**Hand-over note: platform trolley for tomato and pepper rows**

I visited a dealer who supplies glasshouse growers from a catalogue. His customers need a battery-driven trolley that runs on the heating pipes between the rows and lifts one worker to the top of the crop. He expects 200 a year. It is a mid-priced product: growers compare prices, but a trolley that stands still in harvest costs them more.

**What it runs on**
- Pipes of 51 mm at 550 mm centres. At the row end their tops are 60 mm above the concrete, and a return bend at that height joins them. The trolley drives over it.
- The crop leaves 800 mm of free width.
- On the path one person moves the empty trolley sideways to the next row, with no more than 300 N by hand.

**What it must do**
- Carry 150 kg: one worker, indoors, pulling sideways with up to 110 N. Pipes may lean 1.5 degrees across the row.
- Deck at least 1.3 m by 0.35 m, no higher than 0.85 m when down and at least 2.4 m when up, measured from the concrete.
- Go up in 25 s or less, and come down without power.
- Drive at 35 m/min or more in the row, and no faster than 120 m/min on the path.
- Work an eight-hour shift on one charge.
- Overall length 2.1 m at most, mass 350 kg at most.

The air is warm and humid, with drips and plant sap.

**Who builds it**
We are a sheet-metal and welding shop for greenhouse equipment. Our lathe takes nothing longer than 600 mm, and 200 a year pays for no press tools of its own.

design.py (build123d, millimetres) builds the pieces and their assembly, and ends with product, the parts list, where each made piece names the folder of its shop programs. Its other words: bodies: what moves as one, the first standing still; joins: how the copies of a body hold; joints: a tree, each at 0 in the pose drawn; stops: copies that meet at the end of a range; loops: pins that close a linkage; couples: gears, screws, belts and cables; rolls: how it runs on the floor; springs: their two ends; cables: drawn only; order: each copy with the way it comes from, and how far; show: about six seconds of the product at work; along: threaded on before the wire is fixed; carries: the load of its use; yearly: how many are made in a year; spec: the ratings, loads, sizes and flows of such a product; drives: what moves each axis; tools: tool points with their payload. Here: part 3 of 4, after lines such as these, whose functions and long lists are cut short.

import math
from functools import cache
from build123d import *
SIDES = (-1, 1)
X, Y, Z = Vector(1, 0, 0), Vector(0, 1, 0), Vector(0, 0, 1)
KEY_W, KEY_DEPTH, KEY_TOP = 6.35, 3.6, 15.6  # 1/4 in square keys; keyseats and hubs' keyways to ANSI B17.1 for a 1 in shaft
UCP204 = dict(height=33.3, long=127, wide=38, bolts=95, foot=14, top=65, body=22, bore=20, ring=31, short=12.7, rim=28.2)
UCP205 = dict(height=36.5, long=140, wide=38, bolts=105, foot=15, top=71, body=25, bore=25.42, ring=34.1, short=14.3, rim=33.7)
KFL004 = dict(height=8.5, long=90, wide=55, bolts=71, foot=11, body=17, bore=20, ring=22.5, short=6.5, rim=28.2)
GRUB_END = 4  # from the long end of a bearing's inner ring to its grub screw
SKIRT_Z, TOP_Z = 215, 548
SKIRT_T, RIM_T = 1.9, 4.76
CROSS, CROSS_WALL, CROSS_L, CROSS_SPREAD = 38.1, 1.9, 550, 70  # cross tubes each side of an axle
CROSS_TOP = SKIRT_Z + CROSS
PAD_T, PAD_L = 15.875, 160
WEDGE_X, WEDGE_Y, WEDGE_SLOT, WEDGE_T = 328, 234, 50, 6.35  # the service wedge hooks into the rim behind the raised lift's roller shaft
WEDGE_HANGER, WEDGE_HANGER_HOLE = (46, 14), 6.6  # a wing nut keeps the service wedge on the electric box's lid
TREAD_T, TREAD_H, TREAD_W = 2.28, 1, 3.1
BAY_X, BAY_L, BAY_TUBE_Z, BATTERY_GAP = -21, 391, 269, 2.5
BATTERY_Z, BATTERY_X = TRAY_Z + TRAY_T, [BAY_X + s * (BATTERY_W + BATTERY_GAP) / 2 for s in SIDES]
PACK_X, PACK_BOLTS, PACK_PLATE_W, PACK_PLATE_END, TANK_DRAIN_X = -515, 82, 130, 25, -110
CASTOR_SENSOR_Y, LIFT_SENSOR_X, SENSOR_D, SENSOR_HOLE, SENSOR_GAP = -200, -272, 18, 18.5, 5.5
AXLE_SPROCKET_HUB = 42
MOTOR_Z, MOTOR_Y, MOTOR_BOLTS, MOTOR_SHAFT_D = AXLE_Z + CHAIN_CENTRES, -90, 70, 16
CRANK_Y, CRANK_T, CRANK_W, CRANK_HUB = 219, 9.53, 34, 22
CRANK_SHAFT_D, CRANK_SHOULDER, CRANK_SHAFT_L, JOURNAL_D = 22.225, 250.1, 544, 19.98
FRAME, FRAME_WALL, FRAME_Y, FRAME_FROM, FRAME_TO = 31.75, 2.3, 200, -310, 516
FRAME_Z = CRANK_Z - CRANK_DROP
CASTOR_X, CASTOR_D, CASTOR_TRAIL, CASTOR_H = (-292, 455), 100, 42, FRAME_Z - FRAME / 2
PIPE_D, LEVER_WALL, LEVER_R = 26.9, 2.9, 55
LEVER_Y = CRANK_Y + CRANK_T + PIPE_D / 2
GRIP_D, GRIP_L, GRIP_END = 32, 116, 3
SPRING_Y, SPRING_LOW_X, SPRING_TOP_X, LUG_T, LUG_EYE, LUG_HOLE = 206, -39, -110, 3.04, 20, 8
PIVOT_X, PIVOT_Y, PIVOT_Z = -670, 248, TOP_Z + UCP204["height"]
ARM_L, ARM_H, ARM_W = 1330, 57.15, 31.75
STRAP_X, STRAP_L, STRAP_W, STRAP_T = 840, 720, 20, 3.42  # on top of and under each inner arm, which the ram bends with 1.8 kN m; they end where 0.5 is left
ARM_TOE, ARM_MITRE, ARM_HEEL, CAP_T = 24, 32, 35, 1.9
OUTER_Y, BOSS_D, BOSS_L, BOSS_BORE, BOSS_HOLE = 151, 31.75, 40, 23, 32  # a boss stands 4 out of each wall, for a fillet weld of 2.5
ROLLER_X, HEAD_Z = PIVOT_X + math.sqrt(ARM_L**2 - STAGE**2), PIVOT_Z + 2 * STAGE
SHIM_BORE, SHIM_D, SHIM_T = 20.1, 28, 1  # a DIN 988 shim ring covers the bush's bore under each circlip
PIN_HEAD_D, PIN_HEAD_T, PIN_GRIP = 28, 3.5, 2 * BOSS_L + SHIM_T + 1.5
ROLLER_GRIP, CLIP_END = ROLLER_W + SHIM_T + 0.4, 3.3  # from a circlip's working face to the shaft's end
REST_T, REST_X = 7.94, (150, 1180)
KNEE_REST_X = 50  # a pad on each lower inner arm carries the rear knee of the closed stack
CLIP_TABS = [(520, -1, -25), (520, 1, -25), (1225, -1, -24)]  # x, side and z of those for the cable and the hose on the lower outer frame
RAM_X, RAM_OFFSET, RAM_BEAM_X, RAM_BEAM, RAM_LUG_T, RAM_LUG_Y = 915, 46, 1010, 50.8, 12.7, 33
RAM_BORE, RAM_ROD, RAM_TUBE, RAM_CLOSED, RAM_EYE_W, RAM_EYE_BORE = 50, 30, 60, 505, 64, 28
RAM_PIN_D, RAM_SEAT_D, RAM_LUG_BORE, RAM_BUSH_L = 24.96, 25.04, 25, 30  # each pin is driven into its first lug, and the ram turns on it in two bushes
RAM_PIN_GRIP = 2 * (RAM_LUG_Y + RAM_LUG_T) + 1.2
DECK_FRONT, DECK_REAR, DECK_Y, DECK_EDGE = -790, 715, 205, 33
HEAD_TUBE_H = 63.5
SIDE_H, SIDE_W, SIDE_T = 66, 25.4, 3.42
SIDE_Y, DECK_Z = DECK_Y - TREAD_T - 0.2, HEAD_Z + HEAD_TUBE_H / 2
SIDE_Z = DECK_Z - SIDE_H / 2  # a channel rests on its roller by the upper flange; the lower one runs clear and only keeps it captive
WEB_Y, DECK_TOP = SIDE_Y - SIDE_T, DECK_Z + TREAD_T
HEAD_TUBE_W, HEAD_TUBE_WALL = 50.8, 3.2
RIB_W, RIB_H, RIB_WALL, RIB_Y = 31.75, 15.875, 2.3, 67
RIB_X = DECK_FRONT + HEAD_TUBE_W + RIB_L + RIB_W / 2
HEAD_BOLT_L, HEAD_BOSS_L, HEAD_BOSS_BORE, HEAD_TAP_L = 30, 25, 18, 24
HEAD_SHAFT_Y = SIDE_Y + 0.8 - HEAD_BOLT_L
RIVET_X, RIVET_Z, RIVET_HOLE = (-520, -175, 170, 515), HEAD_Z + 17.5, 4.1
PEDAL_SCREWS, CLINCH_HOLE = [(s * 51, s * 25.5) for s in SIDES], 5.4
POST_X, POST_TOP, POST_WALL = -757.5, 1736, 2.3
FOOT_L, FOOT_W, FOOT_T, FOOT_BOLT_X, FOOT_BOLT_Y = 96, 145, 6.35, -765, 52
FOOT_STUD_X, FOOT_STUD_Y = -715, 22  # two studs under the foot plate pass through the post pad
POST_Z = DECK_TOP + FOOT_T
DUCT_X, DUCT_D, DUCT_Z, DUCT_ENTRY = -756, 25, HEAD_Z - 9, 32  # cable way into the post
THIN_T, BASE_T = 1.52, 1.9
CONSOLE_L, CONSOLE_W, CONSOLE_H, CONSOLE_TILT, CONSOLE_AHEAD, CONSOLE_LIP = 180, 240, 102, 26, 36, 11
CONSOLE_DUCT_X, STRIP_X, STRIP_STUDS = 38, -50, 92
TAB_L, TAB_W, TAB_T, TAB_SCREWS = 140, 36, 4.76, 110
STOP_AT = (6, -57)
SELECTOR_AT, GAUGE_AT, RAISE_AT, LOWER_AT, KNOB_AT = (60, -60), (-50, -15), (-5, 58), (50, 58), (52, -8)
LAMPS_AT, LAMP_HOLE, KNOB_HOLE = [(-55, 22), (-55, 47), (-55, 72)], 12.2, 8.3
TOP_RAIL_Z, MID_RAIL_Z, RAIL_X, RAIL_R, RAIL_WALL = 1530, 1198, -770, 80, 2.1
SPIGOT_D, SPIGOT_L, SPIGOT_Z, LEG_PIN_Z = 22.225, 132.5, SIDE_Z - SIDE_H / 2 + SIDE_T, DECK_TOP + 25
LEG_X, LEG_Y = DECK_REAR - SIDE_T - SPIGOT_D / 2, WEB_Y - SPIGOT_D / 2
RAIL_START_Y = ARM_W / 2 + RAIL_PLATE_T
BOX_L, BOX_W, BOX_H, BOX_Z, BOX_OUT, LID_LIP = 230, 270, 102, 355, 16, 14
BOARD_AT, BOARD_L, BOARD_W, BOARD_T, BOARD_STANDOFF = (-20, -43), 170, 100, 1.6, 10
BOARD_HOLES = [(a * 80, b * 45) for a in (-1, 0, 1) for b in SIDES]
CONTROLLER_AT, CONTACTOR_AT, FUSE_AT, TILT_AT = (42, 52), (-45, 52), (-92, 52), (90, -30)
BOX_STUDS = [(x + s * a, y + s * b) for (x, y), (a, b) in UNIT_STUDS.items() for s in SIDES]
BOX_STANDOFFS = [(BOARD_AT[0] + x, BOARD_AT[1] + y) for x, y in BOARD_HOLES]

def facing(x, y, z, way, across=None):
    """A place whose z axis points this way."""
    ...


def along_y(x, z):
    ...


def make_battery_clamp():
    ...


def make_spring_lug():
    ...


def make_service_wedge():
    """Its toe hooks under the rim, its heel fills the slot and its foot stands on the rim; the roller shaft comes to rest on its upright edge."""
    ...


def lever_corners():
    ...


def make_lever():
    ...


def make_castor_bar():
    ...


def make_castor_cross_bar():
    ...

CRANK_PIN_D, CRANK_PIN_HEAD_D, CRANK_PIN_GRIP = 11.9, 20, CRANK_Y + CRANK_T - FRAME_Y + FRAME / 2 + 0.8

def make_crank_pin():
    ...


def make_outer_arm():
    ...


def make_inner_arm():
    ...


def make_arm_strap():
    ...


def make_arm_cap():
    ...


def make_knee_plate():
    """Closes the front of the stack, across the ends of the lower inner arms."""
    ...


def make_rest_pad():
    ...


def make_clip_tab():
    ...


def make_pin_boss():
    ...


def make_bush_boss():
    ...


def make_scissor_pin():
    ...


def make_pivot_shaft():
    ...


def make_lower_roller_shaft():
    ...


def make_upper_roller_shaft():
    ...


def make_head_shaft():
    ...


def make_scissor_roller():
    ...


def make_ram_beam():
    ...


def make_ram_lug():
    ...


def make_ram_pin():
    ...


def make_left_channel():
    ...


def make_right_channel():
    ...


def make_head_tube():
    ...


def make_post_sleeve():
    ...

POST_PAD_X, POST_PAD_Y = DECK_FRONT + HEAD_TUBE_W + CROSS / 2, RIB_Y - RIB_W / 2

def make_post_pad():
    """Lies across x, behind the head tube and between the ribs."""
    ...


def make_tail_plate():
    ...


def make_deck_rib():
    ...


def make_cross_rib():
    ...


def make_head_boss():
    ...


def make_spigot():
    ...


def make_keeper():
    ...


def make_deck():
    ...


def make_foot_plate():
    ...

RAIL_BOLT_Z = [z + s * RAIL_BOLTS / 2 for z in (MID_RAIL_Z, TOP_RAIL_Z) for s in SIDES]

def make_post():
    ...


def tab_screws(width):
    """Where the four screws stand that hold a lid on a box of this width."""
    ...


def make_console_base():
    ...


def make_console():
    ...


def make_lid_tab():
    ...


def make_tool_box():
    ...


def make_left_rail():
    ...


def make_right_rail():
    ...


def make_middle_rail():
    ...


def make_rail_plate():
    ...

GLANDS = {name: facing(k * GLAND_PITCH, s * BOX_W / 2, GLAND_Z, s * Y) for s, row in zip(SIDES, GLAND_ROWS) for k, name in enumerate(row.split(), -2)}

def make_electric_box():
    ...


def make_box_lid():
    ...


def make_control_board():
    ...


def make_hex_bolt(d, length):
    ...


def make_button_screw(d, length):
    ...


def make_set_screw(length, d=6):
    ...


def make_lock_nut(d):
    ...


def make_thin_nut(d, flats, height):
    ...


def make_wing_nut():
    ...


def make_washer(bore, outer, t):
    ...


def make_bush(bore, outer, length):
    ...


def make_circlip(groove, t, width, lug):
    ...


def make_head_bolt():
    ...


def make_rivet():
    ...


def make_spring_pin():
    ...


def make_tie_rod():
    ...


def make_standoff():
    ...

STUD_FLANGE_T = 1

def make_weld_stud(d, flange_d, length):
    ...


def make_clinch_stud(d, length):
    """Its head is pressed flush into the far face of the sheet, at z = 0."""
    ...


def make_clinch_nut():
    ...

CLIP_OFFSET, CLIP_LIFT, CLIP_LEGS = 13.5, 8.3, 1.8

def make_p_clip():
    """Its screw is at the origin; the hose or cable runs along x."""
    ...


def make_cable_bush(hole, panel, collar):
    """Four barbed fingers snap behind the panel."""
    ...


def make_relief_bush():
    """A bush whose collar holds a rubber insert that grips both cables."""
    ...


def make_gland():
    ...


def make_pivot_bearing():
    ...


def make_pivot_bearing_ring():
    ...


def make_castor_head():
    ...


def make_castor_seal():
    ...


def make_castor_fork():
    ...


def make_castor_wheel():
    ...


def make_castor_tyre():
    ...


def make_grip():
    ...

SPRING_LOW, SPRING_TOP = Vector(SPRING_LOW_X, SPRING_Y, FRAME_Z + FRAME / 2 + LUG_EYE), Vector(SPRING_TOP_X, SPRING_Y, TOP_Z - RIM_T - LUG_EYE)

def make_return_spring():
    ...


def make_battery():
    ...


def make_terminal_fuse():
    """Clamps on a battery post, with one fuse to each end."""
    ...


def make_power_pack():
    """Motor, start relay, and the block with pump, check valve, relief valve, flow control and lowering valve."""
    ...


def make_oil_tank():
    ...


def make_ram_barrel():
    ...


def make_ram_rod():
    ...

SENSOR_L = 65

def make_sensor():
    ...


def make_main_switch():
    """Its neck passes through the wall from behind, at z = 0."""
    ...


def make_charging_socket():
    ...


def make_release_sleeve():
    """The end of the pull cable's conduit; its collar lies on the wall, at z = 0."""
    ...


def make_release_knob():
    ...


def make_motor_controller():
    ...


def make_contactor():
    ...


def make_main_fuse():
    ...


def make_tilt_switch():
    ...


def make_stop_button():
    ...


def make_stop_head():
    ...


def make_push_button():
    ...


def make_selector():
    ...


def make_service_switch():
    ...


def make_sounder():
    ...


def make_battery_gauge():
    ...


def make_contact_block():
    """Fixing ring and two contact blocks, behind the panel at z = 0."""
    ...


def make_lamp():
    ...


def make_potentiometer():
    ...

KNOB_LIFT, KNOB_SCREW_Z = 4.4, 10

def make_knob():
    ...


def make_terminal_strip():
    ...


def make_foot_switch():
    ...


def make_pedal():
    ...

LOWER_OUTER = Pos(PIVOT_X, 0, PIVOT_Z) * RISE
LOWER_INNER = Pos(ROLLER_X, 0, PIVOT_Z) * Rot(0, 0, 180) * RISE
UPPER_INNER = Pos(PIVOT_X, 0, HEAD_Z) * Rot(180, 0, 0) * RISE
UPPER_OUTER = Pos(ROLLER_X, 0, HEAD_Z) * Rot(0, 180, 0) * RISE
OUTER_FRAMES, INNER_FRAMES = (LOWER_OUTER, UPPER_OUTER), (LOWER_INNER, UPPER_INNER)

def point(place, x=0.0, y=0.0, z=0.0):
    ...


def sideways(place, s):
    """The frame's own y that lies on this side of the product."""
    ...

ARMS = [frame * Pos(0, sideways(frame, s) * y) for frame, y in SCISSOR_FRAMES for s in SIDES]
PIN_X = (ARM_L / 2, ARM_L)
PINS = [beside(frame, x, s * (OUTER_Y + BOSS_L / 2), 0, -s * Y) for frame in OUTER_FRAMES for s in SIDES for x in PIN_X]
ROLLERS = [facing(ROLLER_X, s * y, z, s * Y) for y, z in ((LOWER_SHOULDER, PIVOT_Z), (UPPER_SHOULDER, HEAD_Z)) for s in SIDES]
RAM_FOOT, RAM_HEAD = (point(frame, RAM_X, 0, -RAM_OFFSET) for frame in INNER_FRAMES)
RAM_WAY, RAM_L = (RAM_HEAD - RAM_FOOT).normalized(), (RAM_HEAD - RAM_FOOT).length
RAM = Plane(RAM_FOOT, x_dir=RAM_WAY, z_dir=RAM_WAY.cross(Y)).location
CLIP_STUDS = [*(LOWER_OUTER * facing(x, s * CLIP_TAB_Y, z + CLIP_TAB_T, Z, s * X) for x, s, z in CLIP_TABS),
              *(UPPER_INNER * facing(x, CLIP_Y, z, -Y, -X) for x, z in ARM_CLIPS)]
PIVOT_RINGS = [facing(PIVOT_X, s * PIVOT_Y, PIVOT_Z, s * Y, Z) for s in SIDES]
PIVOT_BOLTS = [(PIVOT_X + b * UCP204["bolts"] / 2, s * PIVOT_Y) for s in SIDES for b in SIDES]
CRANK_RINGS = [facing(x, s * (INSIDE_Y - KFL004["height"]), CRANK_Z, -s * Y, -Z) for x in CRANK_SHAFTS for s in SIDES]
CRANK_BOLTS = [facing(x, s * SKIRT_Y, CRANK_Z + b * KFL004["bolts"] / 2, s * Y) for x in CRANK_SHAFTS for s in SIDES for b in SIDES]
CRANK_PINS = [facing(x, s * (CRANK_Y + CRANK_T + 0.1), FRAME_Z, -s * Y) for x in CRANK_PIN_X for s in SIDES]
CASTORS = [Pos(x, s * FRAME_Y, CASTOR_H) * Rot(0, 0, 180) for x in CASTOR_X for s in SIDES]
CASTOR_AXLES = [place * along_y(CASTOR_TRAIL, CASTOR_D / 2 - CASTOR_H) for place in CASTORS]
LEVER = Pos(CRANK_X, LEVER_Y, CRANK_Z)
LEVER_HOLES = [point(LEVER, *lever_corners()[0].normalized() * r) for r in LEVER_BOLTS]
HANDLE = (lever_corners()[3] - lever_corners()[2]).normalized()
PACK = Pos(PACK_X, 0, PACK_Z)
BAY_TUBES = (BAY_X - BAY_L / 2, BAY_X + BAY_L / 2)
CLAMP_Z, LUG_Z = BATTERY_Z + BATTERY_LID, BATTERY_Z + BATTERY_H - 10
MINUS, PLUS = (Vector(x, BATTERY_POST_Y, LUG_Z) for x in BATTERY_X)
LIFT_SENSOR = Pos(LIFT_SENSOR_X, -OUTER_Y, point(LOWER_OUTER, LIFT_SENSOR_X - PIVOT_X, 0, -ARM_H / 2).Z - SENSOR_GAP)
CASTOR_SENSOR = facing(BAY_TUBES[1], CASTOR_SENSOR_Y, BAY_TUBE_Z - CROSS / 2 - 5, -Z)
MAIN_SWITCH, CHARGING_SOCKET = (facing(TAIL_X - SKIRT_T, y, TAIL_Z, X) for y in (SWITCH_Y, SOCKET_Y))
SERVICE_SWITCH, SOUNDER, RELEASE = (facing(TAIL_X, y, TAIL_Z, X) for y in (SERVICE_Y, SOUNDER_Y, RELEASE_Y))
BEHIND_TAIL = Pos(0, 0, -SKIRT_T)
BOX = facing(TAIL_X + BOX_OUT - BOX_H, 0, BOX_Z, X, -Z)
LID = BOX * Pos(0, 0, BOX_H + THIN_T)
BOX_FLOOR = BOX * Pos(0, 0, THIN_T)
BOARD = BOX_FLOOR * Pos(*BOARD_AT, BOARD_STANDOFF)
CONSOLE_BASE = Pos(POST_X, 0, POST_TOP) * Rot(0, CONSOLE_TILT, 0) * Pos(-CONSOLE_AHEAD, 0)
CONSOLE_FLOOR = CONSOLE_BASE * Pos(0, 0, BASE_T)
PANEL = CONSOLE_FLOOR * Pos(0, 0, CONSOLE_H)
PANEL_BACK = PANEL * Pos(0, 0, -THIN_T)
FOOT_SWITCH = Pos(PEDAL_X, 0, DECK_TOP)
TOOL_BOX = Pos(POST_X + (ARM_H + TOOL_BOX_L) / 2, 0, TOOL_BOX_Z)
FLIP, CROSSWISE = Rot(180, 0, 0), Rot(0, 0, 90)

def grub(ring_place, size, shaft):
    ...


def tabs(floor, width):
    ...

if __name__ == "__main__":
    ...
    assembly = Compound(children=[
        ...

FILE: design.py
        *[grub(place, KFL004, JOURNAL_D) * make_set_screw(5) for place in CRANK_RINGS],  # Grub screw
        *[place * make_button_screw(8, 25) for place in CRANK_BOLTS],  # Crank bearing screw
        *[place * Pos(0, 0, -SKIRT_T - KFL004["foot"]) * FLIP * make_lock_nut(8) for place in CRANK_BOLTS],  # Crank bearing nut
        LEVER * make_lever(),  # Lever-1
        LEVER * facing(*(lever_corners()[3] + HANDLE * GRIP_END), -HANDLE, Y) * make_grip(),  # Grip-1
        *[facing(p.X, CRANK_Y, p.Z, -Y) * make_hex_bolt(8, 50) for p in LEVER_HOLES],  # Lever bolt
        *[facing(p.X, LEVER_Y + PIPE_D / 2, p.Z, Y) * make_lock_nut(8) for p in LEVER_HOLES],  # Lever nut
        *[Pos(0, s * FRAME_Y, FRAME_Z) * make_castor_bar() for s in SIDES],  # Castor bar
        *[Pos(x, 0, FRAME_Z) * CROSSWISE * make_castor_cross_bar() for x in CASTOR_X],  # Castor cross bar
        facing(SPRING_LOW_X, SPRING_Y, FRAME_Z + FRAME / 2, -Y) * make_spring_lug(),  # Spring eye-1
        facing(*SPRING_LOW, (SPRING_TOP - SPRING_LOW).normalized(), Y.cross(SPRING_TOP - SPRING_LOW)) * make_return_spring(),  # Return spring-1
        *[place * make_crank_pin() for place in CRANK_PINS],  # Crank pin
        *[place * Pos(0, 0, CRANK_T + 0.16) * make_washer(13, 24, 2.5) for place in CRANK_PINS],  # Crank washer
        *[place * Pos(0, 0, CRANK_PIN_GRIP + 0.05) * make_circlip(11.5, 1, 1.8, 3.3) for place in CRANK_PINS],  # Circlip 12
        *[place * make_castor_head() for place in CASTORS],  # Castor head
        *[place * make_castor_seal() for place in CASTORS],  # Castor seal
        *[place * make_castor_fork() for place in CASTORS],  # Castor fork
        *[place * make_castor_wheel() for place in CASTOR_AXLES],  # Castor wheel
        *[place * make_castor_tyre() for place in CASTOR_AXLES],  # Castor tyre
        *[place * Pos(0, 0, FRAME) * make_lock_nut(12) for place in CASTORS],  # Castor nut

        *[Pos(x, 0, BATTERY_Z) * Rot(0, 0, turn) * make_battery() for x, turn in zip(BATTERY_X, (180, 0))],  # Battery
        Pos(PLUS) * make_terminal_fuse(),  # Terminal fuse-1
        Pos(BAY_X, 0, CLAMP_Z + RIB_H / 2) * make_battery_clamp(),  # Battery clamp-1
        *[Pos(x, 0, CLAMP_Z + RIB_H + 14) * make_tie_rod() for x in BAY_TUBES],  # Tie rod
        *[place * make_lock_nut(8) for x in BAY_TUBES for place in (Pos(x, 0, CLAMP_Z + RIB_H), facing(x, 0, BAY_TUBE_Z - CROSS / 2, -Z))],  # Tie rod nut
        PACK * make_power_pack(),  # Power pack-1
        PACK * make_oil_tank(),  # Oil tank-1
        *[facing(PACK_X, s * PACK_BOLTS / 2, CROSS_TOP, -Z) * make_hex_bolt(10, 16) for s in SIDES],  # Pack bolt
        LIFT_SENSOR * make_sensor(),  # Proximity switch-1
        CASTOR_SENSOR * make_sensor(),  # Proximity switch-2

        *[Pos(LIFT_SENSOR_X, -OUTER_Y, z) * make_thin_nut(SENSOR_D, 24, 4) for z in (TOP_Z - RIM_T - 4, TOP_Z)],  # Sensor nut
        *[Pos(BAY_TUBES[1], CASTOR_SENSOR_Y, z) * make_thin_nut(SENSOR_D, 24, 4) for z in (BAY_TUBE_Z - CROSS / 2 - 4, BAY_TUBE_Z + CROSS / 2)],  # Sensor nut
        MAIN_SWITCH * make_main_switch(),  # Main switch-1
        CHARGING_SOCKET * make_charging_socket(),  # Charging socket-1
        *[place * Pos(0, 0, SKIRT_T) * make_thin_nut(22, 28, 6) for place in (MAIN_SWITCH, CHARGING_SOCKET)],  # Panel nut
        SERVICE_SWITCH * make_service_switch(),  # Service switch-1
        SERVICE_SWITCH * BEHIND_TAIL * make_contact_block(),  # Service contacts-1
        SOUNDER * make_sounder(),  # Sounder-1
        SOUNDER * BEHIND_TAIL * FLIP * make_thin_nut(22, 28, 6),  # Sounder nut-1
        RELEASE * make_release_sleeve(),  # Release sleeve-1
        RELEASE * make_release_knob(),  # Release knob-1
        RELEASE * BEHIND_TAIL * FLIP * make_thin_nut(12, 17, 4),  # Release nut-1

        BOX * make_electric_box(),  # Electric box-1
        *[BOX * Pos(x, y) * make_clinch_stud(4, 12) for x, y in BOX_STUDS],  # Unit stud
        *[BOX * Pos(x, y) * make_clinch_stud(3, 6) for x, y in BOX_STANDOFFS],  # Board stud
        *[place * make_lid_tab() for place in tabs(BOX * Pos(0, 0, BOX_H - TAB_T), BOX_W)],  # Lid tab
        LID * FLIP * make_box_lid(),  # Box lid-1
        *[LID * Pos(x, y) * make_button_screw(4, 8) for x, y in tab_screws(BOX_W)],  # Lid screw
        LID * Pos(0, 0, -THIN_T) * make_clinch_stud(6, 20),  # Wedge stud-1
        LID * Rot(0, 0, 180) * Pos(-WEDGE_HANGER[0], -WEDGE_HANGER[1]) * make_service_wedge(),  # Service wedge-1
        LID * Pos(0, 0, WEDGE_T) * make_wing_nut(),  # Wing nut-1
        *[BOX * place * make_gland() for place in GLANDS.values()],  # Cable gland
        *[BOX * place * Pos(0, 0, -THIN_T) * FLIP * make_thin_nut(20, 26, 6) for place in GLANDS.values()],  # Gland nut
        *[BOX_FLOOR * Pos(x, y) * make_standoff() for x, y in BOX_STANDOFFS],  # Standoff
        BOARD * make_control_board(),  # Control board-1
        *[BOARD * Pos(x, y, BOARD_T) * make_button_screw(3, 6) for x, y in BOARD_HOLES],  # Board screw
        BOX_FLOOR * Pos(*CONTROLLER_AT) * make_motor_controller(),  # Motor controller-1
        BOX_FLOOR * Pos(*CONTACTOR_AT) * make_contactor(),  # Contactor-1
        BOX_FLOOR * Pos(*FUSE_AT) * make_main_fuse(),  # Main fuse-1
        BOX_FLOOR * Pos(*TILT_AT) * make_tilt_switch(),  # Tilt switch-1
        *[BOX_FLOOR * Pos(x, y, 3) * make_lock_nut(4) for x, y in BOX_STUDS],  # Unit nut

        *[place * make_outer_arm() for place in ARMS[:4]],  # Outer arm
        *[place * make_inner_arm() for place in ARMS[4:]],  # Inner arm
        *[place * facing(STRAP_X, 0, s * ARM_H / 2, s * Z) * make_arm_strap() for place in ARMS[4:] for s in SIDES],  # Arm strap
        *[place * facing(ARM_L + ARM_HEEL, 0, 0, X) * make_arm_cap() for place in ARMS[:4] + ARMS[6:]],  # Arm cap
        LOWER_INNER * facing(ARM_L + ARM_HEEL, 0, 0, X) * make_knee_plate(),  # Knee plate-1
        *[place * facing(x, -BOSS_L / 2, 0, Y) * make_pin_boss() for place in ARMS[:4] for x in PIN_X],  # Pin boss
        *[place * facing(x, -BOSS_L / 2, 0, Y) * make_bush_boss() for place in ARMS[4:] for x in PIN_X],  # Bush boss
        *[place * facing(x, -15, 0, Y) * make_bush(20, 23, 30) for place in ARMS[4:] for x in PIN_X],  # Arm bush
        *[place * Pos(x, 0, ARM_H / 2) * make_rest_pad() for place in ARMS[:2] for x in REST_X],  # Rest pad
        *[place * Pos(KNEE_REST_X, 0, ARM_H / 2) * make_rest_pad() for place in ARMS[4:6]],  # Rest pad
        *[LOWER_OUTER * facing(x, s * (OUTER_Y - ARM_W / 2), z, Z, -s * Y) * make_clip_tab() for x, s, z in CLIP_TABS],  # Clip tab
        LOWER_OUTER * along_y(0, 0) * make_pivot_shaft(),  # Pivot shaft-1
        UPPER_OUTER * along_y(0, 0) * make_upper_roller_shaft(),  # Upper roller shaft-1
        LOWER_INNER * along_y(0, 0) * make_lower_roller_shaft(),  # Lower roller shaft-1
        UPPER_INNER * along_y(0, 0) * make_head_shaft(),  # Head shaft-1
        *[frame * Pos(RAM_BEAM_X, 0) * CROSSWISE * make_ram_beam() for frame in INNER_FRAMES],  # Ram beam
        *[frame * facing(RAM_X, sideways(frame, s) * (RAM_LUG_Y + RAM_LUG_T / 2) + RAM_LUG_T / 2, -RAM_OFFSET, -Y) * make_ram_lug() for frame in INNER_FRAMES for s in SIDES],  # Ram lug
        *[place * make_scissor_pin() for place in PINS],  # Scissor pin
        *[place * Pos(0, 0, BOSS_L + 0.1) * make_washer(20.2, 32, 1) for place in PINS],  # Thrust washer
        *[place * Pos(0, 0, PIN_GRIP - SHIM_T) * make_washer(SHIM_BORE, SHIM_D, SHIM_T) for place in PINS],  # Shim ring
        *[place * Pos(0, 0, PIN_GRIP + 0.05) * make_circlip(19, 1.2, 2.6, 4) for place in PINS],  # Circlip 20
        *[place * Pos(0, 0, 0.2) * make_scissor_roller() for place in ROLLERS],  # Scissor roller
        *[place * Pos(0, 0, 0.7) * make_bush(20, 23, 15) for place in ROLLERS],  # Roller bush
        *[place * Pos(0, 0, ROLLER_GRIP - SHIM_T) * make_washer(SHIM_BORE, SHIM_D, SHIM_T) for place in ROLLERS],  # Shim ring
        *[place * Pos(0, 0, ROLLER_GRIP + 0.05) * make_circlip(19, 1.2, 2.6, 4) for place in ROLLERS],  # Circlip 20
        RAM * make_ram_barrel(),  # Ram barrel-1
        RAM * Pos(RAM_L - RAM_CLOSED, 0) * make_ram_rod(),  # Ram rod-1
        *[facing(*p, s * Y) * Pos(0, 0, 1) * make_bush(RAM_LUG_BORE, RAM_EYE_BORE, RAM_BUSH_L) for p in (RAM_FOOT, RAM_HEAD) for s in SIDES],  # Ram bush
        *[facing(*p, Y) * make_ram_pin() for p in (RAM_FOOT, RAM_HEAD)],  # Ram pin
        *[facing(*p, s * Y) * Pos(0, 0, RAM_PIN_GRIP / 2 + 0.05) * make_circlip(23.9, 1.2, 3, 4.4) for p in (RAM_FOOT, RAM_HEAD) for s in SIDES],  # Circlip 25
        *[place * make_weld_stud(5, 6.5, 10) for place in CLIP_STUDS],  # Clip stud
        *[place * Pos(0, 0, STUD_FLANGE_T) * make_p_clip() for place in CLIP_STUDS],  # P clip
        *[place * Pos(0, 0, STUD_FLANGE_T + CLIP_LEGS) * make_lock_nut(5) for place in CLIP_STUDS],  # Clip nut
        *[Pos(PIVOT_X, s * PIVOT_Y, PIVOT_Z) * make_pivot_bearing() for s in SIDES],  # Pivot bearing
        *[place * make_pivot_bearing_ring() for place in PIVOT_RINGS],  # Pivot bearing ring
        *[grub(place, UCP204, JOURNAL_D) * make_set_screw(5) for place in PIVOT_RINGS],  # Grub screw
        *[Pos(x, y, TOP_Z + UCP204["foot"]) * make_washer(10.5, 20, 2) for x, y in PIVOT_BOLTS],  # Washer M10
        *[Pos(x, y, TOP_Z + UCP204["foot"] + 2) * make_hex_bolt(10, 30) for x, y in PIVOT_BOLTS],  # Pivot bearing bolt
        *[facing(x, y, TOP_Z - RIM_T, -Z) * make_thin_nut(10, 17, 8) for x, y in PIVOT_BOLTS],  # Weld nut

        Pos(0, -SIDE_Y, SIDE_Z) * make_left_channel(),  # Left channel-1
        Pos(0, SIDE_Y, SIDE_Z) * make_right_channel(),  # Right channel-1
        Pos(DECK_FRONT + HEAD_TUBE_W / 2, 0, HEAD_Z) * make_head_tube(),  # Head tube-1
        *[Pos(FOOT_BOLT_X, s * FOOT_BOLT_Y, DECK_Z - HEAD_TUBE_H) * make_post_sleeve() for s in SIDES],  # Post sleeve
        Pos(POST_PAD_X, 0, DECK_Z - PAD_T / 2) * make_post_pad(),  # Post pad-1
        facing(DECK_REAR - SIDE_T, 0, SIDE_Z, X) * make_tail_plate(),  # Tail plate-1
        Pos(RIB_X, 0, DECK_Z - RIB_H / 2) * CROSSWISE * make_cross_rib(),  # Cross rib-1
        *[Pos(x, s * RIB_Y, DECK_Z - RIB_H / 2) * make_deck_rib() for x in (DECK_FRONT + HEAD_TUBE_W, RIB_X + RIB_W / 2) for s in SIDES],  # Deck rib
        *[facing(PIVOT_X, s * WEB_Y, HEAD_Z, -s * Y) * make_head_boss() for s in SIDES],  # Head boss
        *[facing(PIVOT_X, s * (WEB_Y - HEAD_BOSS_L), HEAD_Z, s * Y) * make_bush(16, 18, 20) for s in SIDES],  # Head bush
        *[facing(PIVOT_X, s * HEAD_SHAFT_Y, HEAD_Z, s * Y) * make_head_bolt() for s in SIDES],  # Head bolt
        *[Pos(LEG_X, s * LEG_Y, SPIGOT_Z) * make_spigot() for s in SIDES],  # Spigot
        *[Pos(LEG_X, s * LEG_Y, SPIGOT_Z - RIM_T) * make_keeper() for s in SIDES],  # Keeper
        *[facing(LEG_X, s * LEG_Y, SPIGOT_Z - RIM_T, -Z) * make_button_screw(8, 16) for s in SIDES],  # Keeper screw
        Pos(0, 0, DECK_Z) * make_deck(),  # Deck-1
        *[facing(x, s * DECK_Y, RIVET_Z, s * Y) * make_rivet() for s in SIDES for x in RIVET_X],  # Rivet
        facing(DECK_FRONT + HEAD_TUBE_W, 0, DUCT_Z, X) * make_cable_bush(DUCT_ENTRY, HEAD_TUBE_WALL, 1.5),  # Entry bush-1
        Pos(DUCT_X, 0, DECK_TOP) * make_cable_bush(DUCT_D, TREAD_T + HEAD_TUBE_WALL, FOOT_T),  # Post bush-1
        CONSOLE_FLOOR * Pos(CONSOLE_DUCT_X, 0) * make_relief_bush(),  # Relief bush-1
        *[FOOT_SWITCH * Pos(x, y, -TREAD_T) * FLIP * make_clinch_nut() for x, y in PEDAL_SCREWS],  # Clinch nut
        FOOT_SWITCH * make_foot_switch(),  # Foot switch-1
        FOOT_SWITCH * make_pedal(),  # Pedal-1
        *[FOOT_SWITCH * Pos(x, y, 3) * make_button_screw(4, 8) for x, y in PEDAL_SCREWS],  # Foot switch screw

        Pos(DECK_FRONT, 0, DECK_TOP) * make_foot_plate(),  # Foot plate-1
        *[Pos(FOOT_BOLT_X, s * FOOT_BOLT_Y, POST_Z) * make_button_screw(10, 20) for s in SIDES],  # Post screw
        *[facing(FOOT_STUD_X, s * FOOT_STUD_Y, DECK_TOP, -Z) * make_weld_stud(8, 9, 30) for s in SIDES],  # Post stud
        *[facing(FOOT_STUD_X, s * FOOT_STUD_Y, DECK_Z - PAD_T, -Z) * make_lock_nut(8) for s in SIDES],  # Post nut
        Pos(POST_X, 0, POST_Z) * make_post(),  # Post-1
        TOOL_BOX * make_tool_box(),  # Tool box-1
        CONSOLE_BASE * make_console_base(),  # Console base-1
        PANEL * make_console(),  # Console-1
        *[place * make_lid_tab() for place in tabs(CONSOLE_FLOOR, CONSOLE_W)],  # Lid tab
        *[CONSOLE_BASE * Pos(x, y) * FLIP * make_button_screw(4, 8) for x, y in tab_screws(CONSOLE_W)],  # Console screw
        CONSOLE_FLOOR * Pos(STRIP_X, 0) * make_terminal_strip(),  # Terminal strip-1
        *[CONSOLE_BASE * Pos(STRIP_X, s * STRIP_STUDS / 2) * make_clinch_stud(3, 10) for s in SIDES],  # Strip stud
        *[CONSOLE_FLOOR * Pos(STRIP_X, s * STRIP_STUDS / 2, 3) * make_lock_nut(3) for s in SIDES],  # Strip nut
        PANEL * Pos(*STOP_AT) * make_stop_button(),  # Stop button-1
        PANEL * Pos(*STOP_AT) * make_stop_head(),  # Stop head-1
        PANEL * Pos(*SELECTOR_AT) * make_selector(),  # Direction selector-1
        PANEL * Pos(*GAUGE_AT) * make_battery_gauge(),  # Battery gauge-1
        *[PANEL * Pos(*at) * make_push_button() for at in (RAISE_AT, LOWER_AT)],  # Lift button
        PANEL_BACK * Pos(*STOP_AT) * make_contact_block(),  # Stop contacts-1
        PANEL_BACK * Pos(*SELECTOR_AT) * make_contact_block(),  # Selector contacts-1
        *[PANEL_BACK * Pos(*at) * make_contact_block() for at in (RAISE_AT, LOWER_AT)],  # Button contacts
        PANEL_BACK * Pos(*GAUGE_AT) * FLIP * make_thin_nut(22, 28, 6),  # Panel nut-3
        *[PANEL * Pos(*at) * make_lamp() for at in LAMPS_AT],  # Lamp
        *[PANEL_BACK * Pos(*at) * FLIP * make_thin_nut(12, 17, 4) for at in LAMPS_AT],  # Lamp nut
        PANEL_BACK * Pos(*KNOB_AT) * make_potentiometer(),  # Potentiometer-1
        PANEL * Pos(*KNOB_AT) * make_thin_nut(8, 11, 2.5),  # Potentiometer nut-1
        PANEL * Pos(*KNOB_AT, KNOB_LIFT) * make_knob(),  # Speed knob-1
        PANEL * Pos(*KNOB_AT, KNOB_LIFT) * facing(9, 0, KNOB_SCREW_Z, X) * make_set_screw(6, 3),  # Knob screw-1

        Pos(RAIL_X, -RAIL_START_Y, TOP_RAIL_Z) * make_left_rail(),  # Left rail-1
        Pos(RAIL_X, RAIL_START_Y, TOP_RAIL_Z) * make_right_rail(),  # Right rail-1
        *[facing(RAIL_X, s * RAIL_START_Y, MID_RAIL_Z, s * Z) * make_middle_rail() for s in SIDES],  # Middle rail
        *[facing(RAIL_X, s * ARM_W / 2, z, s * Y) * make_rail_plate() for s in SIDES for z in (MID_RAIL_Z, TOP_RAIL_Z)],  # Rail plate
        *[facing(RAIL_X, -RAIL_START_Y, z, -Y) * make_hex_bolt(8, 55) for z in RAIL_BOLT_Z],  # Rail bolt
        *[facing(RAIL_X, RAIL_START_Y, z, Y) * make_lock_nut(8) for z in RAIL_BOLT_Z],  # Rail nut
        *[facing(LEG_X - 13, s * LEG_Y, LEG_PIN_Z, X) * make_spring_pin() for s in SIDES],  # Leg pin
    ])


# ================================================================ product

GREEN, BLACK, ZINC = "#0e8c34 paint", "#161716 paint", "zinc steel"
S235, S355, DC01, C45, CR_MO, ALUMINIUM = "mild steel S235", "structural steel S355", "steel DC01", "steel C45", "alloy steel 42CrMo4", "aluminium 5052-H32"


def made(material, finish, *names):
    return {name: {"folder": name.lower().replace(" ", "_"), "material": material, "finish": finish} for name in names}


def bought(name, material, finish, grams, *threads, **words):
    return {"bought": name, "material": material, "finish": finish, "grams": grams, **({"threads": list(threads)} if threads else {}), **words}


def thread(male, d, pitch, start, end):
    """A thread between two points, or between two heights on the z axis."""
    start, end = ([0, 0, p] if isinstance(p, (int, float)) else list(p) for p in (start, end))
    return {"male": male, "d": d, "pitch": pitch, "from": start, "to": end}


def grub_thread(size):
    z = size["ring"] - size["short"] - GRUB_END
    return thread(False, 6, 1, (size["rim"] / 2, 0, z), (size["bore"] / 2, 0, z))


def copies(name, *numbers):
    """copies("Pin", 4): the first four; copies("Pin", 3, 4): the third to the fourth."""
    first, last = (1, *numbers)[-2:]
    return [f"{name}-{k}" for k in range(first, last + 1)]


def one(*names):
    return [f"{name}-1" for name in names]


AXLE_UNIT = "pillow block bearing UCP205-16, bore 25.4, cast iron, grub-screw locking"
PIVOT_UNIT = "pillow block bearing UCP204, bore 20, cast iron, grub-screw locking"
CRANK_UNIT = "two-bolt flange bearing KFL004, shaft 20, bolts 71 apart"
WHEEL_UNIT = "solid rubber wheel 200 x 38 on a pressed steel disc, keyed bore 25.4, 200 kg"
CASTOR_UNIT = "heavy swivel castor 100 x 30, polyurethane on a steel wheel, ball bearing, 3 mm fork, sealed head, stem M12 x 48, 200 kg"
MOTOR_UNIT = "DC gear motor 24 V 370 W 3000 rpm, gearbox 15:1, with spring-applied brake 24 V and hand release"
PACK_UNIT = "hydraulic power pack 24 V 500 W, 1.9 l/min, relief 135 bar, with start relay, check valve, flow control, 24 V lowering valve and cable-pull emergency lowering valve"
RAM_UNIT = "hydraulic cylinder 50/30 x 260, with a stop tube of 40, 505 closed, cross tubes bored 28 H7, side ports, with hose-burst valve and breather, 180 bar"
STOP_UNIT = "emergency stop switch 22 mm, red 40 mm mushroom, turn to release, 2 NC, 10 A"
SELECTOR_UNIT = "selector switch 22 mm, forward - off - reverse, 2 NO, 10 A"
BUTTON_UNIT = "low-profile push button 22 mm, momentary, 1 NO, 10 A"
SERVICE_UNIT = "panel key switch 22 mm, raise - off - lower, spring return, 2 NO, 10 A"
RELEASE_UNIT = "pull cable for a lowering valve, 1.5 m, with red knob and M12 panel sleeve"
PEDAL_UNIT = "foot switch, momentary, 10 A, sealed, cable entry underneath"
OPERATOR_THREAD, RING_THREAD = thread(True, 22, 1.5, -14, -0.5), thread(False, 22, 1.5, 0, -13)

PIECES = {
    **made(S235, GREEN, "Rim", "Front skirt", "Rear skirt", "Gusset", "Cross tube", "Bay tube", "Axle beam", "Bearing pad", "Battery tray", "Ballast bar", "Pack plate", "Motor plate", "Spring lug"),
    **made(S235, BLACK, "Track", "Track end", "Arm cap", "Knee plate", "Rest pad", "Head tube", "Tail plate", "Post", "Post sleeve", "Post pad", "Battery clamp", "Lid tab", "Clip tab", "Keeper"),
    **made(S355, BLACK, "Outer arm", "Inner arm", "Pin boss", "Bush boss", "Head boss", "Pivot shaft", "Upper roller shaft", "Lower roller shaft", "Head shaft", "Ram beam", "Ram lug", "Spigot",
           "Arm strap", "Cross rib", "Deck rib", "Left channel", "Right channel", "Foot plate"),
    **made(DC01, BLACK, "Tool box", "Console base", "Console", "Chain guard", "Guard back"),
    **made(DC01, GREEN, "Electric box", "Box lid"),
    **made(S235, ZINC, "Crank", "Lever crank", "Castor bar", "Castor cross bar", "Service wedge"),
    **made(S355, ZINC, "Crank shaft", "Lever", "Left rail", "Right rail", "Middle rail", "Rail plate"),
    **made(C45, ZINC, "Axle", "Crank pin", "Scissor roller"),
    **made(C45, "#6b5a48 steel", "Rail roller"),
    **made(CR_MO, "blackened steel", "Scissor pin", "Ram pin"),
    **made(ALUMINIUM, "aluminium", "Front cover", "Battery cover", "Drive cover", "Deck"),
    **made("FR4", "green", "Control board"),
    "Spring eye": {"folder": "spring_eye", "material": S235, "finish": ZINC},
    **{name: {"bought": size, **({"finish": ZINC} if "7380" in size else {})} for name, size in {
        "Cover screw": "ISO7380 M4x8", "Reflector screw": "ISO7380 M4x16", "Reflector nut": "ISO10511 M4", "Grub screw": "ISO4026 M6x5",
        "Washer M10": "ISO7089 M10", "Washer M8": "ISO7089 M8", "Crank washer": "ISO7089 M12", "Axle bearing bolt": "ISO4017 M10x30", "Wheel bolt": "ISO4017 M10x25",
        "Axle sprocket screw": "ISO4026 M6x6", "Motor sprocket screw": "ISO4026 M6x6", "Motor bolt": "ISO4017 M8x20", "Guard screw": "ISO7380 M5x8",
        "Crank bearing screw": "ISO7380 M8x25", "Crank bearing nut": "ISO7040 M8", "Lever bolt": "ISO4017 M8x50", "Lever nut": "ISO7040 M8", "Castor nut": "ISO7040 M12",
        "Tie rod": "ROD M8x275", "Tie rod nut": "ISO7040 M8", "Pack bolt": "ISO4017 M10x16", "Lid screw": "ISO7380 M4x8", "Board screw": "ISO7380 M3x6",
        "Unit nut": "ISO10511 M4", "Clip nut": "ISO7040 M5", "Pivot bearing bolt": "ISO4017 M10x30", "Keeper screw": "ISO7380 M8x16",
        "Foot switch screw": "ISO7380 M4x8", "Console screw": "ISO7380 M4x8", "Strip nut": "ISO10511 M3", "Rail bolt": "ISO4017 M8x55", "Rail nut": "ISO7040 M8",
        "Knob screw": "ISO4026 M3x6", "Post nut": "ISO7040 M8", "Unit stud": "STUD M4x12", "Board stud": "STUD M3x6", "Strip stud": "STUD M3x10", "Clinch nut": "CLINCH M4",
        "Wedge stud": "STUD M6x20", "Wing nut": "DIN315 M6"}.items()},
    "Post screw": {"bought": "ISO7380 M10x20", "finish": "blackened steel"},
    "Post stud": bought("weld stud M8 x 30, ISO 13918 PT, steel 4.8, copper plated", S235, "copper plated steel", 9.7, thread(True, 8, 1.25, 2, 30)),
    "Clip stud": bought("weld stud M5 x 10, ISO 13918 PT, steel 4.8, copper plated", S235, "copper plated steel", 1.4, thread(True, 5, 0.8, 2, 10)),
    "Lock washer": bought("wedge-locking washer pair M10, 10.7 x 16.6 x 2", "zinc steel", ZINC, 2),
    "Weld nut": bought("hexagon weld nut DIN 929 M10", S235, GREEN, 10, thread(False, 10, 1.5, 0, 8)),
    "Grommet": bought("rubber grommet for a 25 mm hole, 25 x 19, 2 mm panel", "rubber", "black rubber", 3, flexible=True),
    "Reflector": bought("red reflector 180 x 62, screw-on", "acrylic", "#c8201c plastic", 70),
    "Axle bearing": bought(AXLE_UNIT, "cast iron", "#2c3436 paint", 715),
    "Axle bearing ring": bought(AXLE_UNIT, "bearing steel 100Cr6", "bright steel", 86, grub_thread(UCP205)),
    "Pivot bearing": bought(PIVOT_UNIT, "cast iron", "#4a5238 paint", 588),
    "Pivot bearing ring": bought(PIVOT_UNIT, "bearing steel 100Cr6", "bright steel", 72, grub_thread(UCP204)),
    "Crank bearing": bought(CRANK_UNIT, "zinc", "zinc", 160),
    "Crank bearing ring": bought(CRANK_UNIT, "bearing steel 100Cr6", "bright steel", 50, grub_thread(KFL004)),
    "Wheel key": bought("parallel key 1/4 x 1/4 in x 70, round ends", C45, "steel", 21),
    "Sprocket key": bought("parallel key 1/4 x 1/4 in x 28, round ends", C45, "steel", 8),
    "Wheel disc": bought(WHEEL_UNIT, "steel", "#8db592 paint", 700),
    "Tyre": bought(WHEEL_UNIT, "rubber", "black rubber", 700),
    "Wheel washer": bought("large washer ISO7094 M10, 34 x 3", "zinc steel", ZINC, 19),
    "Axle sprocket": bought("sprocket 08B-1, 14 teeth, bore 25.4, keyway 6.35", C45, "steel", 230, thread(False, 6, 1, (AXLE_SPROCKET_HUB / 2, 0, 15), (KEY_TOP, 0, 15))),
    "Motor sprocket": bought("sprocket 08B-1, 12 teeth, bore 16, keyway 5", C45, "steel", 180, thread(False, 6, 1, (17, 0, 15), (10.3, 0, 15))),
    "Chain": bought("roller chain 08B-1, simplex, 50 pitches", "steel", "grey steel", 440),
    "Gearmotor": bought(MOTOR_UNIT, "steel", "dark grey paint", 7000, *(thread(False, 8, 1.25, (a * MOTOR_BOLTS / 2, b * MOTOR_BOLTS / 2, 0), (a * MOTOR_BOLTS / 2, b * MOTOR_BOLTS / 2, 16)) for a in SIDES for b in SIDES)),
    "Gearmotor shaft": bought(MOTOR_UNIT, "steel", "bright steel", 150),
    "Grip": bought("handle grip for 27 mm tube, 116 long, closed end", "TPE", "#1272c4 plastic", 35),
    "Return spring": bought("tension spring 2.5 x 21 x 180, 56 coils, hooks, 1.12 N/mm, 30 N initial tension", "spring steel", ZINC, 130),
    "Circlip 12": bought("shaft circlip DIN 471 12 x 1, groove 11.5 x 1.1", "spring steel", "blackened spring steel", 0.5, flexible=True),
    "Circlip 20": bought("shaft circlip DIN 471 20 x 1.2, groove 19 x 1.3", "spring steel", "blackened spring steel", 1.3, flexible=True),
    "Circlip 25": bought("shaft circlip DIN 471 25 x 1.2, groove 23.9 x 1.3", "spring steel", "blackened spring steel", 1.8, flexible=True),
    "Castor head": bought(CASTOR_UNIT, "zinc steel", ZINC, 200, thread(True, 12, 1.75, 0, 48)),
    "Castor seal": bought(CASTOR_UNIT, "PP", "#d8531e plastic", 8),
    "Castor fork": bought(CASTOR_UNIT, "zinc steel", ZINC, 310),
    "Castor wheel": bought(CASTOR_UNIT, "zinc steel", ZINC, 180),
    "Castor tyre": bought(CASTOR_UNIT, "TPU", "black rubber", 120),
    "Battery": bought("lead-acid traction battery 12 V 110 Ah, 345 x 170 x 285", "PP", "light grey plastic", 33000),
    "Terminal fuse": bought("clamp-on battery terminal fuse block, two ways, 80 A and 20 A, 32 V, with cover", "PA6", "red plastic", 140),
    "Power pack": bought(PACK_UNIT, "steel", "dark grey paint", 6600, *(thread(False, 10, 1.5, (0, s * PACK_BOLTS / 2, 0), (0, s * PACK_BOLTS / 2, 15)) for s in SIDES)),
    "Oil tank": bought(PACK_UNIT, "HDPE", "white plastic", 1700),
    "Ram barrel": bought(RAM_UNIT, "steel", "black paint", 4500),
    "Ram rod": bought(RAM_UNIT, "steel, hard chromed", "chrome", 3370),
    "Proximity switch": bought("inductive proximity switch M18, shielded for flush mounting, PNP, 24 V, 8 mm range", "brass", "nickel", 60, thread(True, SENSOR_D, 1, 0, 4 - SENSOR_L)),
    "Sensor nut": bought("panel nut M18 x 1", "brass", "nickel", 8, thread(False, SENSOR_D, 1, 0, 4)),
    "Main switch": bought("battery isolator switch with key, 24 V 100 A", "PA6", "red plastic", 130, thread(True, 22, 1.5, 0, 18)),
    "Charging socket": bought("two-pole charging socket 24 V 16 A", "PA6", "black plastic", 45, thread(True, 22, 1.5, 0, 16)),
    "Panel nut": bought("panel nut M22 x 1.5", "PA6", "black plastic", 3, thread(False, 22, 1.5, 0, 6)),
    "Service switch": bought(SERVICE_UNIT, "PA6", "black plastic", 35, OPERATOR_THREAD),
    "Service contacts": bought(SERVICE_UNIT, "PA6", "grey plastic", 32, RING_THREAD),
    "Sounder": bought("panel buzzer 22 mm, 24 V 20 mA, pulsed, 90 dB", "PA6", "black plastic", 20, OPERATOR_THREAD),
    "Sounder nut": bought("panel nut M22 x 1.5", "PA6", "black plastic", 3, thread(False, 22, 1.5, 0, 6)),
    "Release sleeve": bought(RELEASE_UNIT, "zinc steel", ZINC, 35, thread(True, 12, 1, 0, -16)),
    "Release knob": bought(RELEASE_UNIT, "PA6", "#c8201c plastic", 25),
    "Release nut": bought("panel nut M12 x 1", "brass", "nickel", 4, thread(False, 12, 1, 0, 4)),
    "Cable gland": bought("cable gland M20 x 1.5, cable 5 to 13 mm, nylon, IP68", "PA6", "light grey plastic", 13, thread(True, 20, 1.5, -9, 0)),
    "Gland nut": bought("gland locknut M20 x 1.5", "PA6", "light grey plastic", 2, thread(False, 20, 1.5, 0, 6)),
    "Standoff": bought("hexagon standoff M3 x 10, female-female, 5.5 across flats, brass", "brass", "brass", 1.76, thread(False, 3, 0.5, 0, 5), thread(False, 3, 0.5, 10, 5)),
    "Motor controller": bought("four-quadrant DC motor controller 24 V 25 A, 45 A peak, with ramps, slow input and 1 A brake output", "aluminium", "black paint", 280),
    "Contactor": bought("DC contactor 80 A, coil 24 V 7 W", "PA6", "black plastic", 350),
    "Main fuse": bought("fuse holder with 50 A strip fuse, 32 V", "PA6", "black plastic", 45),
    "Tilt switch": bought("tilt sensor switch 24 V, wall mounting, opens at 2 degrees", "PA6", "blue plastic", 40),
    "Arm bush": bought("wrapped composite bush 20 x 23 x 30", "phosphor bronze", "bronze", 23),
    "Roller bush": bought("wrapped composite bush 20 x 23 x 15", "phosphor bronze", "bronze", 11.4),
    "Ram bush": bought("wrapped composite bush 25 x 28 x 30", "phosphor bronze", "bronze", 28),
    "Head bush": bought("wrapped composite bush 16 x 18 x 20", "phosphor bronze", "bronze", 8),
    "Thrust washer": bought("thrust washer 20 x 32 x 1, bronze", "phosphor bronze", "bronze", 4),
    "Shim ring": bought("shim ring DIN 988 20 x 28 x 1", "spring steel", "blackened spring steel", 2.4),
    "P clip": bought("cushioned P-clip for 11 to 12 mm cable or hose, M5", "zinc steel", ZINC, 7),
    "Head bolt": bought("shoulder screw 16 x 30, M12, ISO 7379, 12.9", "alloy steel 12.9", ZINC, 98, thread(True, 12, 1.75, -3, -18)),
    "Rivet": bought("blind rivet 4 x 10, dome, aluminium, grip 5 to 6.5", "aluminium", "aluminium", 0.8, set=True),
    "Leg pin": bought("slotted spring pin ISO 8752 6 x 26, heavy duty", "spring steel", "blackened steel", 3.4),
    "Foot switch": bought(PEDAL_UNIT, "ABS", "black plastic", 100),
    "Pedal": bought(PEDAL_UNIT, "ABS", "black plastic", 30),
    "Terminal strip": bought("terminal strip, 12 poles, 1.5 mm2, 16 A", "PA6", "white plastic", 22),

    "Stop button": bought(STOP_UNIT, "PA6", "black plastic", 14, OPERATOR_THREAD),
    "Stop head": bought(STOP_UNIT, "PA6", "#c8201c plastic", 14),
    "Direction selector": bought(SELECTOR_UNIT, "PA6", "black plastic", 19, OPERATOR_THREAD),
    "Battery gauge": bought("battery charge gauge 22 mm, 24 V, LED display", "PC", "dark red plastic", 15, OPERATOR_THREAD),
    "Lift button": bought(BUTTON_UNIT, "PA6", "green plastic", 15, OPERATOR_THREAD),
    "Stop contacts": bought(STOP_UNIT, "PA6", "grey plastic", 32, RING_THREAD),
    "Selector contacts": bought(SELECTOR_UNIT, "PA6", "grey plastic", 32, RING_THREAD),
    "Button contacts": bought(BUTTON_UNIT, "PA6", "grey plastic", 22, RING_THREAD),
    "Entry bush": bought("nylon snap bush for a 32 mm hole", "PA6", "black plastic", 1.2, flexible=True),
    "Post bush": bought("nylon snap bush for a 25 mm hole, with collar", "PA6", "black plastic", 1.8, flexible=True),
    "Relief bush": bought("nylon strain-relief snap bush for a 25 mm hole, insert for cables of 12 and 6", "PA6", "black plastic", 4.5),
    "Lamp": bought("LED pilot lamp 12 mm, 24 V, low dome", "PC", "red plastic", 12, thread(True, 12, 1, 0, -22)),
    "Lamp nut": bought("panel nut M12 x 1", "brass", "nickel", 4, thread(False, 12, 1, 0, 4)),
    "Potentiometer": bought("rotary potentiometer 24 mm, 10k linear, 6 mm shaft, M8", "zinc steel", ZINC, 22, thread(True, 8, 0.75, 1, 8)),
    "Potentiometer nut": bought("panel nut M8 x 0.75", "brass", "nickel", 1.5, thread(False, 8, 0.75, 0, 2.5)),
    "Speed knob": bought("control knob 20 mm with skirt, brass insert for a 6 mm shaft, M3 grub screw", "ABS", "black plastic", 8, thread(False, 3, 0.5, (10, 0, KNOB_SCREW_Z), (3, 0, KNOB_SCREW_Z))),
}


def each(names, first, last):
    """The same run of copies of several pieces."""
    return [copy for name in names for copy in copies(name, first, last)]


def axle_body(k):
    return [f"Axle-{k}", *each(("Axle bearing ring", "Grub screw", "Wheel key", "Rail roller", "Wheel disc", "Tyre", "Wheel washer", "Lock washer", "Wheel bolt"), 2 * k - 1, 2 * k)]


def arms_of(k):
    """The two arms of scissor frame k: lower outer, upper outer, lower inner, upper inner."""
    return copies("Outer arm", 2 * k - 1, 2 * k) if k < 3 else copies("Inner arm", 2 * k - 5, 2 * k - 4)


def caps_of(k):
    return ["Knee plate-1"] if k == 3 else copies("Arm cap", 2 * min(k, 3) - 1, 2 * min(k, 3))


def frame_body(k):
    if k < 3:
        fittings = each(("Pin boss", "Scissor pin", "Thrust washer", "Shim ring", "Circlip 20"), 4 * k - 3, 4 * k)
    else:
        fittings = [f"Ram beam-{k - 2}", f"Ram pin-{k - 2}", *each(("Ram lug", "Circlip 25"), 2 * k - 5, 2 * k - 4), *each(("Bush boss", "Arm bush", "Arm strap"), 4 * k - 11, 4 * k - 8)]
    return [*arms_of(k), END_SHAFTS[k - 1], *caps_of(k), *fittings]


END_SHAFTS = one("Pivot shaft", "Upper roller shaft", "Lower roller shaft", "Head shaft")
CHANNELS, TOP_RAILS, SKIRTS = one("Left channel", "Right channel"), one("Left rail", "Right rail"), one("Front skirt", "Rear skirt")
CRANKS = ["Crank-1", "Lever crank-1", "Crank-2", "Crank-3"]
OPERATORS = [*one("Stop button", "Direction selector", "Battery gauge"), *copies("Lift button", 2)]
CONTACTS = [*one("Stop contacts", "Selector contacts"), *copies("Button contacts", 2)]
CLIP, FOUR = ("Clip stud", "P clip", "Clip nut"), range(1, 5)

BODIES = {
    "chassis": ["Rim-1"],
    "front axle": axle_body(1),
    "rear axle": axle_body(2) + one("Sprocket key", "Axle sprocket", "Axle sprocket screw"),
    "motor shaft": one("Gearmotor shaft", "Motor sprocket", "Motor sprocket screw"),
    "lever": [*one("Crank shaft", "Lever", "Grip"), *CRANKS[:2], *each(("Crank bearing ring", "Lever bolt", "Lever nut"), 1, 2), *copies("Grub screw", 5, 6)],
    "rear cranks": ["Crank shaft-2", *CRANKS[2:], *copies("Crank bearing ring", 3, 4), *copies("Grub screw", 7, 8)],
    "castor frame": [*each(("Castor bar", "Castor cross bar"), 1, 2), "Spring eye-1", *each(("Crank pin", "Crank washer", "Circlip 12", "Castor head", "Castor seal", "Castor nut"), 1, 4)],
    **{f"fork {k}": [f"Castor fork-{k}"] for k in FOUR},
    **{f"castor wheel {k}": [f"Castor wheel-{k}", f"Castor tyre-{k}"] for k in FOUR},
    "lower outer frame": frame_body(1) + copies("Rest pad", 4) + each(("Clip tab", *CLIP), 1, 3) + copies("Pivot bearing ring", 2) + copies("Grub screw", 9, 10),
    "upper outer frame": frame_body(2) + each(("Shim ring", "Circlip 20"), 11, 12),
    "lower inner frame": frame_body(3) + each(("Shim ring", "Circlip 20"), 9, 10) + copies("Rest pad", 5, 6),
    "upper inner frame": frame_body(4) + copies("Head bolt", 2) + each(CLIP, 4, 6),
    **{f"roller {k}": [f"Scissor roller-{k}", f"Roller bush-{k}"] for k in FOUR},
    "barrel": ["Ram barrel-1", *copies("Ram bush", 2)],
    "rod": ["Ram rod-1", *copies("Ram bush", 3, 4)],
    "platform": [*CHANNELS, *TOP_RAILS, *OPERATORS, *CONTACTS, "Panel nut-3", *one("Entry bush", "Post bush", "Relief bush", "Post pad"), *copies("Rivet", 8), *copies("Lid tab", 3, 4), *each(("Lamp", "Lamp nut"), 1, 3),
                 *one("Head tube", "Tail plate", "Cross rib", "Deck", "Foot switch", "Foot plate", "Post", "Tool box", "Console base", "Console", "Terminal strip", "Potentiometer", "Potentiometer nut", "Speed knob", "Knob screw"),
                 *each(("Head boss", "Head bush", "Spigot", "Foot switch screw", "Post screw", "Keeper", "Keeper screw", "Middle rail", "Leg pin"), 1, 2),
                 *each(("Post sleeve", "Post stud", "Post nut", "Strip stud", "Strip nut", "Clinch nut"), 1, 2),
                 *each(("Deck rib", "Console screw", "Rail plate", "Rail bolt", "Rail nut"), 1, 4)],
    "pedal": ["Pedal-1"],
    "stop head": ["Stop head-1"],
    "release knob": ["Release knob-1"],
}


def joined(how, firsts, seconds):
    """Every one of the first copies with every one of the second."""
    return [[a, b, how] for a in firsts for b in seconds]


def paired(how, firsts, seconds):
    return [[a, b, how] for a, b in zip(firsts, seconds)]


def twice(names):
    return [name for name in names for _ in SIDES]


ALL_ARMS, BOSSES = copies("Outer arm", 4) + copies("Inner arm", 4), copies("Pin boss", 8) + copies("Bush boss", 8)
# The welds are MIG fillets, made in jigs before coating; those under the deck are dressed flush, and the studs are shot on.
# Screws in tapped holes, the head bolts and the grub screws among them, are set with medium-strength threadlocker; nuts on studs and bolts are self-locking.
JOINS = [
    *joined("weld", SKIRTS, ["Rim-1", *copies("Cross tube", 4), *copies("Bay tube", 2)]), [*SKIRTS, "weld"], [SKIRTS[1], "Electric box-1", "weld"],
    *paired("weld", SKIRTS * 2, copies("Gusset", 4)), *joined("weld", ["Rim-1"], [*copies("Gusset", 4), *copies("Track", 2), *copies("Weld nut", 4), "Spring lug-1"]),
    *paired("weld", copies("Track", 2), copies("Track end", 2)), *paired("weld", copies("Axle beam", 4), copies("Bearing pad", 4)),
    *joined("weld", copies("Cross tube", 2), [*copies("Axle beam", 2), "Pack plate-1"]), *joined("weld", copies("Cross tube", 3, 4), [*copies("Axle beam", 3, 4), "Motor plate-1"]),
    *joined("weld", ["Battery tray-1"], copies("Bay tube", 2) + copies("Ballast bar", 3)), *joined("weld", ["Electric box-1"], copies("Lid tab", 2)),
    *paired("weld", twice(copies("Crank shaft", 2)), CRANKS), *joined("weld", copies("Castor bar", 2), copies("Castor cross bar", 2)), ["Castor bar-2", "Spring eye-1", "weld"],
    *paired("weld", ALL_ARMS, twice(END_SHAFTS)), *paired("weld", ALL_ARMS, caps_of(1) + caps_of(2) + twice(caps_of(3)) + caps_of(4)), *paired("weld", twice(ALL_ARMS), BOSSES),
    *paired("weld", twice(ALL_ARMS[:2]) + ALL_ARMS[4:6], copies("Rest pad", 6)), *paired("weld", [*ALL_ARMS[:2], ALL_ARMS[0]], copies("Clip tab", 3)),
    *paired("weld", twice(ALL_ARMS[4:]), copies("Arm strap", 8)), *paired("weld", copies("Clip tab", 3) + [ALL_ARMS[6]] * 3, copies("Clip stud", 6)),
    *joined("weld", ["Head tube-1"], copies("Post sleeve", 2)), *joined("weld", ["Post pad-1"], ["Head tube-1", *copies("Deck rib", 2)]), *joined("weld", ["Foot plate-1"], copies("Post stud", 2)),
    *paired("weld", twice(copies("Ram beam", 2)), ALL_ARMS[4:]), *paired("weld", twice(copies("Ram beam", 2)), copies("Ram lug", 4)),
    *joined("weld", CHANNELS, one("Head tube", "Tail plate", "Cross rib")), *paired("weld", CHANNELS, copies("Head boss", 2)), *paired("weld", CHANNELS, copies("Spigot", 2)),
    *joined("weld", ["Tail plate-1"], copies("Spigot", 2) + copies("Deck rib", 3, 4)), *joined("weld", ["Head tube-1"], copies("Deck rib", 2)), *joined("weld", ["Cross rib-1"], copies("Deck rib", 4)),
    *joined("weld", ["Post-1"], one("Foot plate", "Tool box", "Console base")), *joined("weld", ["Console-1"], copies("Lid tab", 3, 4)),
    *paired("weld", TOP_RAILS, copies("Middle rail", 2)), *paired("weld", ["Middle rail-1", TOP_RAILS[0], "Middle rail-2", TOP_RAILS[1]], copies("Rail plate", 4)),
    *paired("press", BOSSES, copies("Scissor pin", 8) + copies("Arm bush", 8)),
    *paired("press", copies("Scissor roller", 4), copies("Roller bush", 4)),
    *paired("press", copies("Ram lug", 4)[::2], copies("Ram pin", 2)), *paired("press", twice(one("Ram barrel", "Ram rod")), copies("Ram bush", 4)),
    *paired("press", copies("Head boss", 2), copies("Head bush", 2)), *paired("press", copies("Spigot", 2), copies("Leg pin", 2)),
    *paired("snap", copies("Crank pin", 4), copies("Circlip 12", 4)), *paired("snap", twice(copies("Ram pin", 2)), copies("Circlip 25", 4)),
    *paired("snap", copies("Scissor pin", 8) + twice(one("Lower roller shaft", "Upper roller shaft")), copies("Circlip 20", 12)),
    *paired("snap", one("Head tube", "Head tube", "Console base"), one("Entry bush", "Post bush", "Relief bush")),
    *joined("press", ["Electric box-1"], copies("Unit stud", 8) + copies("Board stud", 6)), *joined("press", ["Console base-1"], copies("Strip stud", 2)), *joined("press", ["Deck-1"], copies("Clinch nut", 2)),
    ["Lever-1", "Grip-1", "press"], ["Battery-2", "Terminal fuse-1", "clamp"], ["Box lid-1", "Wedge stud-1", "press"],
    ["Power pack-1", "Oil tank-1", "press"],  # the tank comes pushed onto the pump's O-ring and held by a band clamp
]


def hinge(name, on, moves, at, axis=Y, **words):
    return {"name": name, "type": "hinge", "on": on, "moves": moves, "at": list(at), "axis": list(axis), **words}


PANEL_UP = point(PANEL, z=1) - point(PANEL)
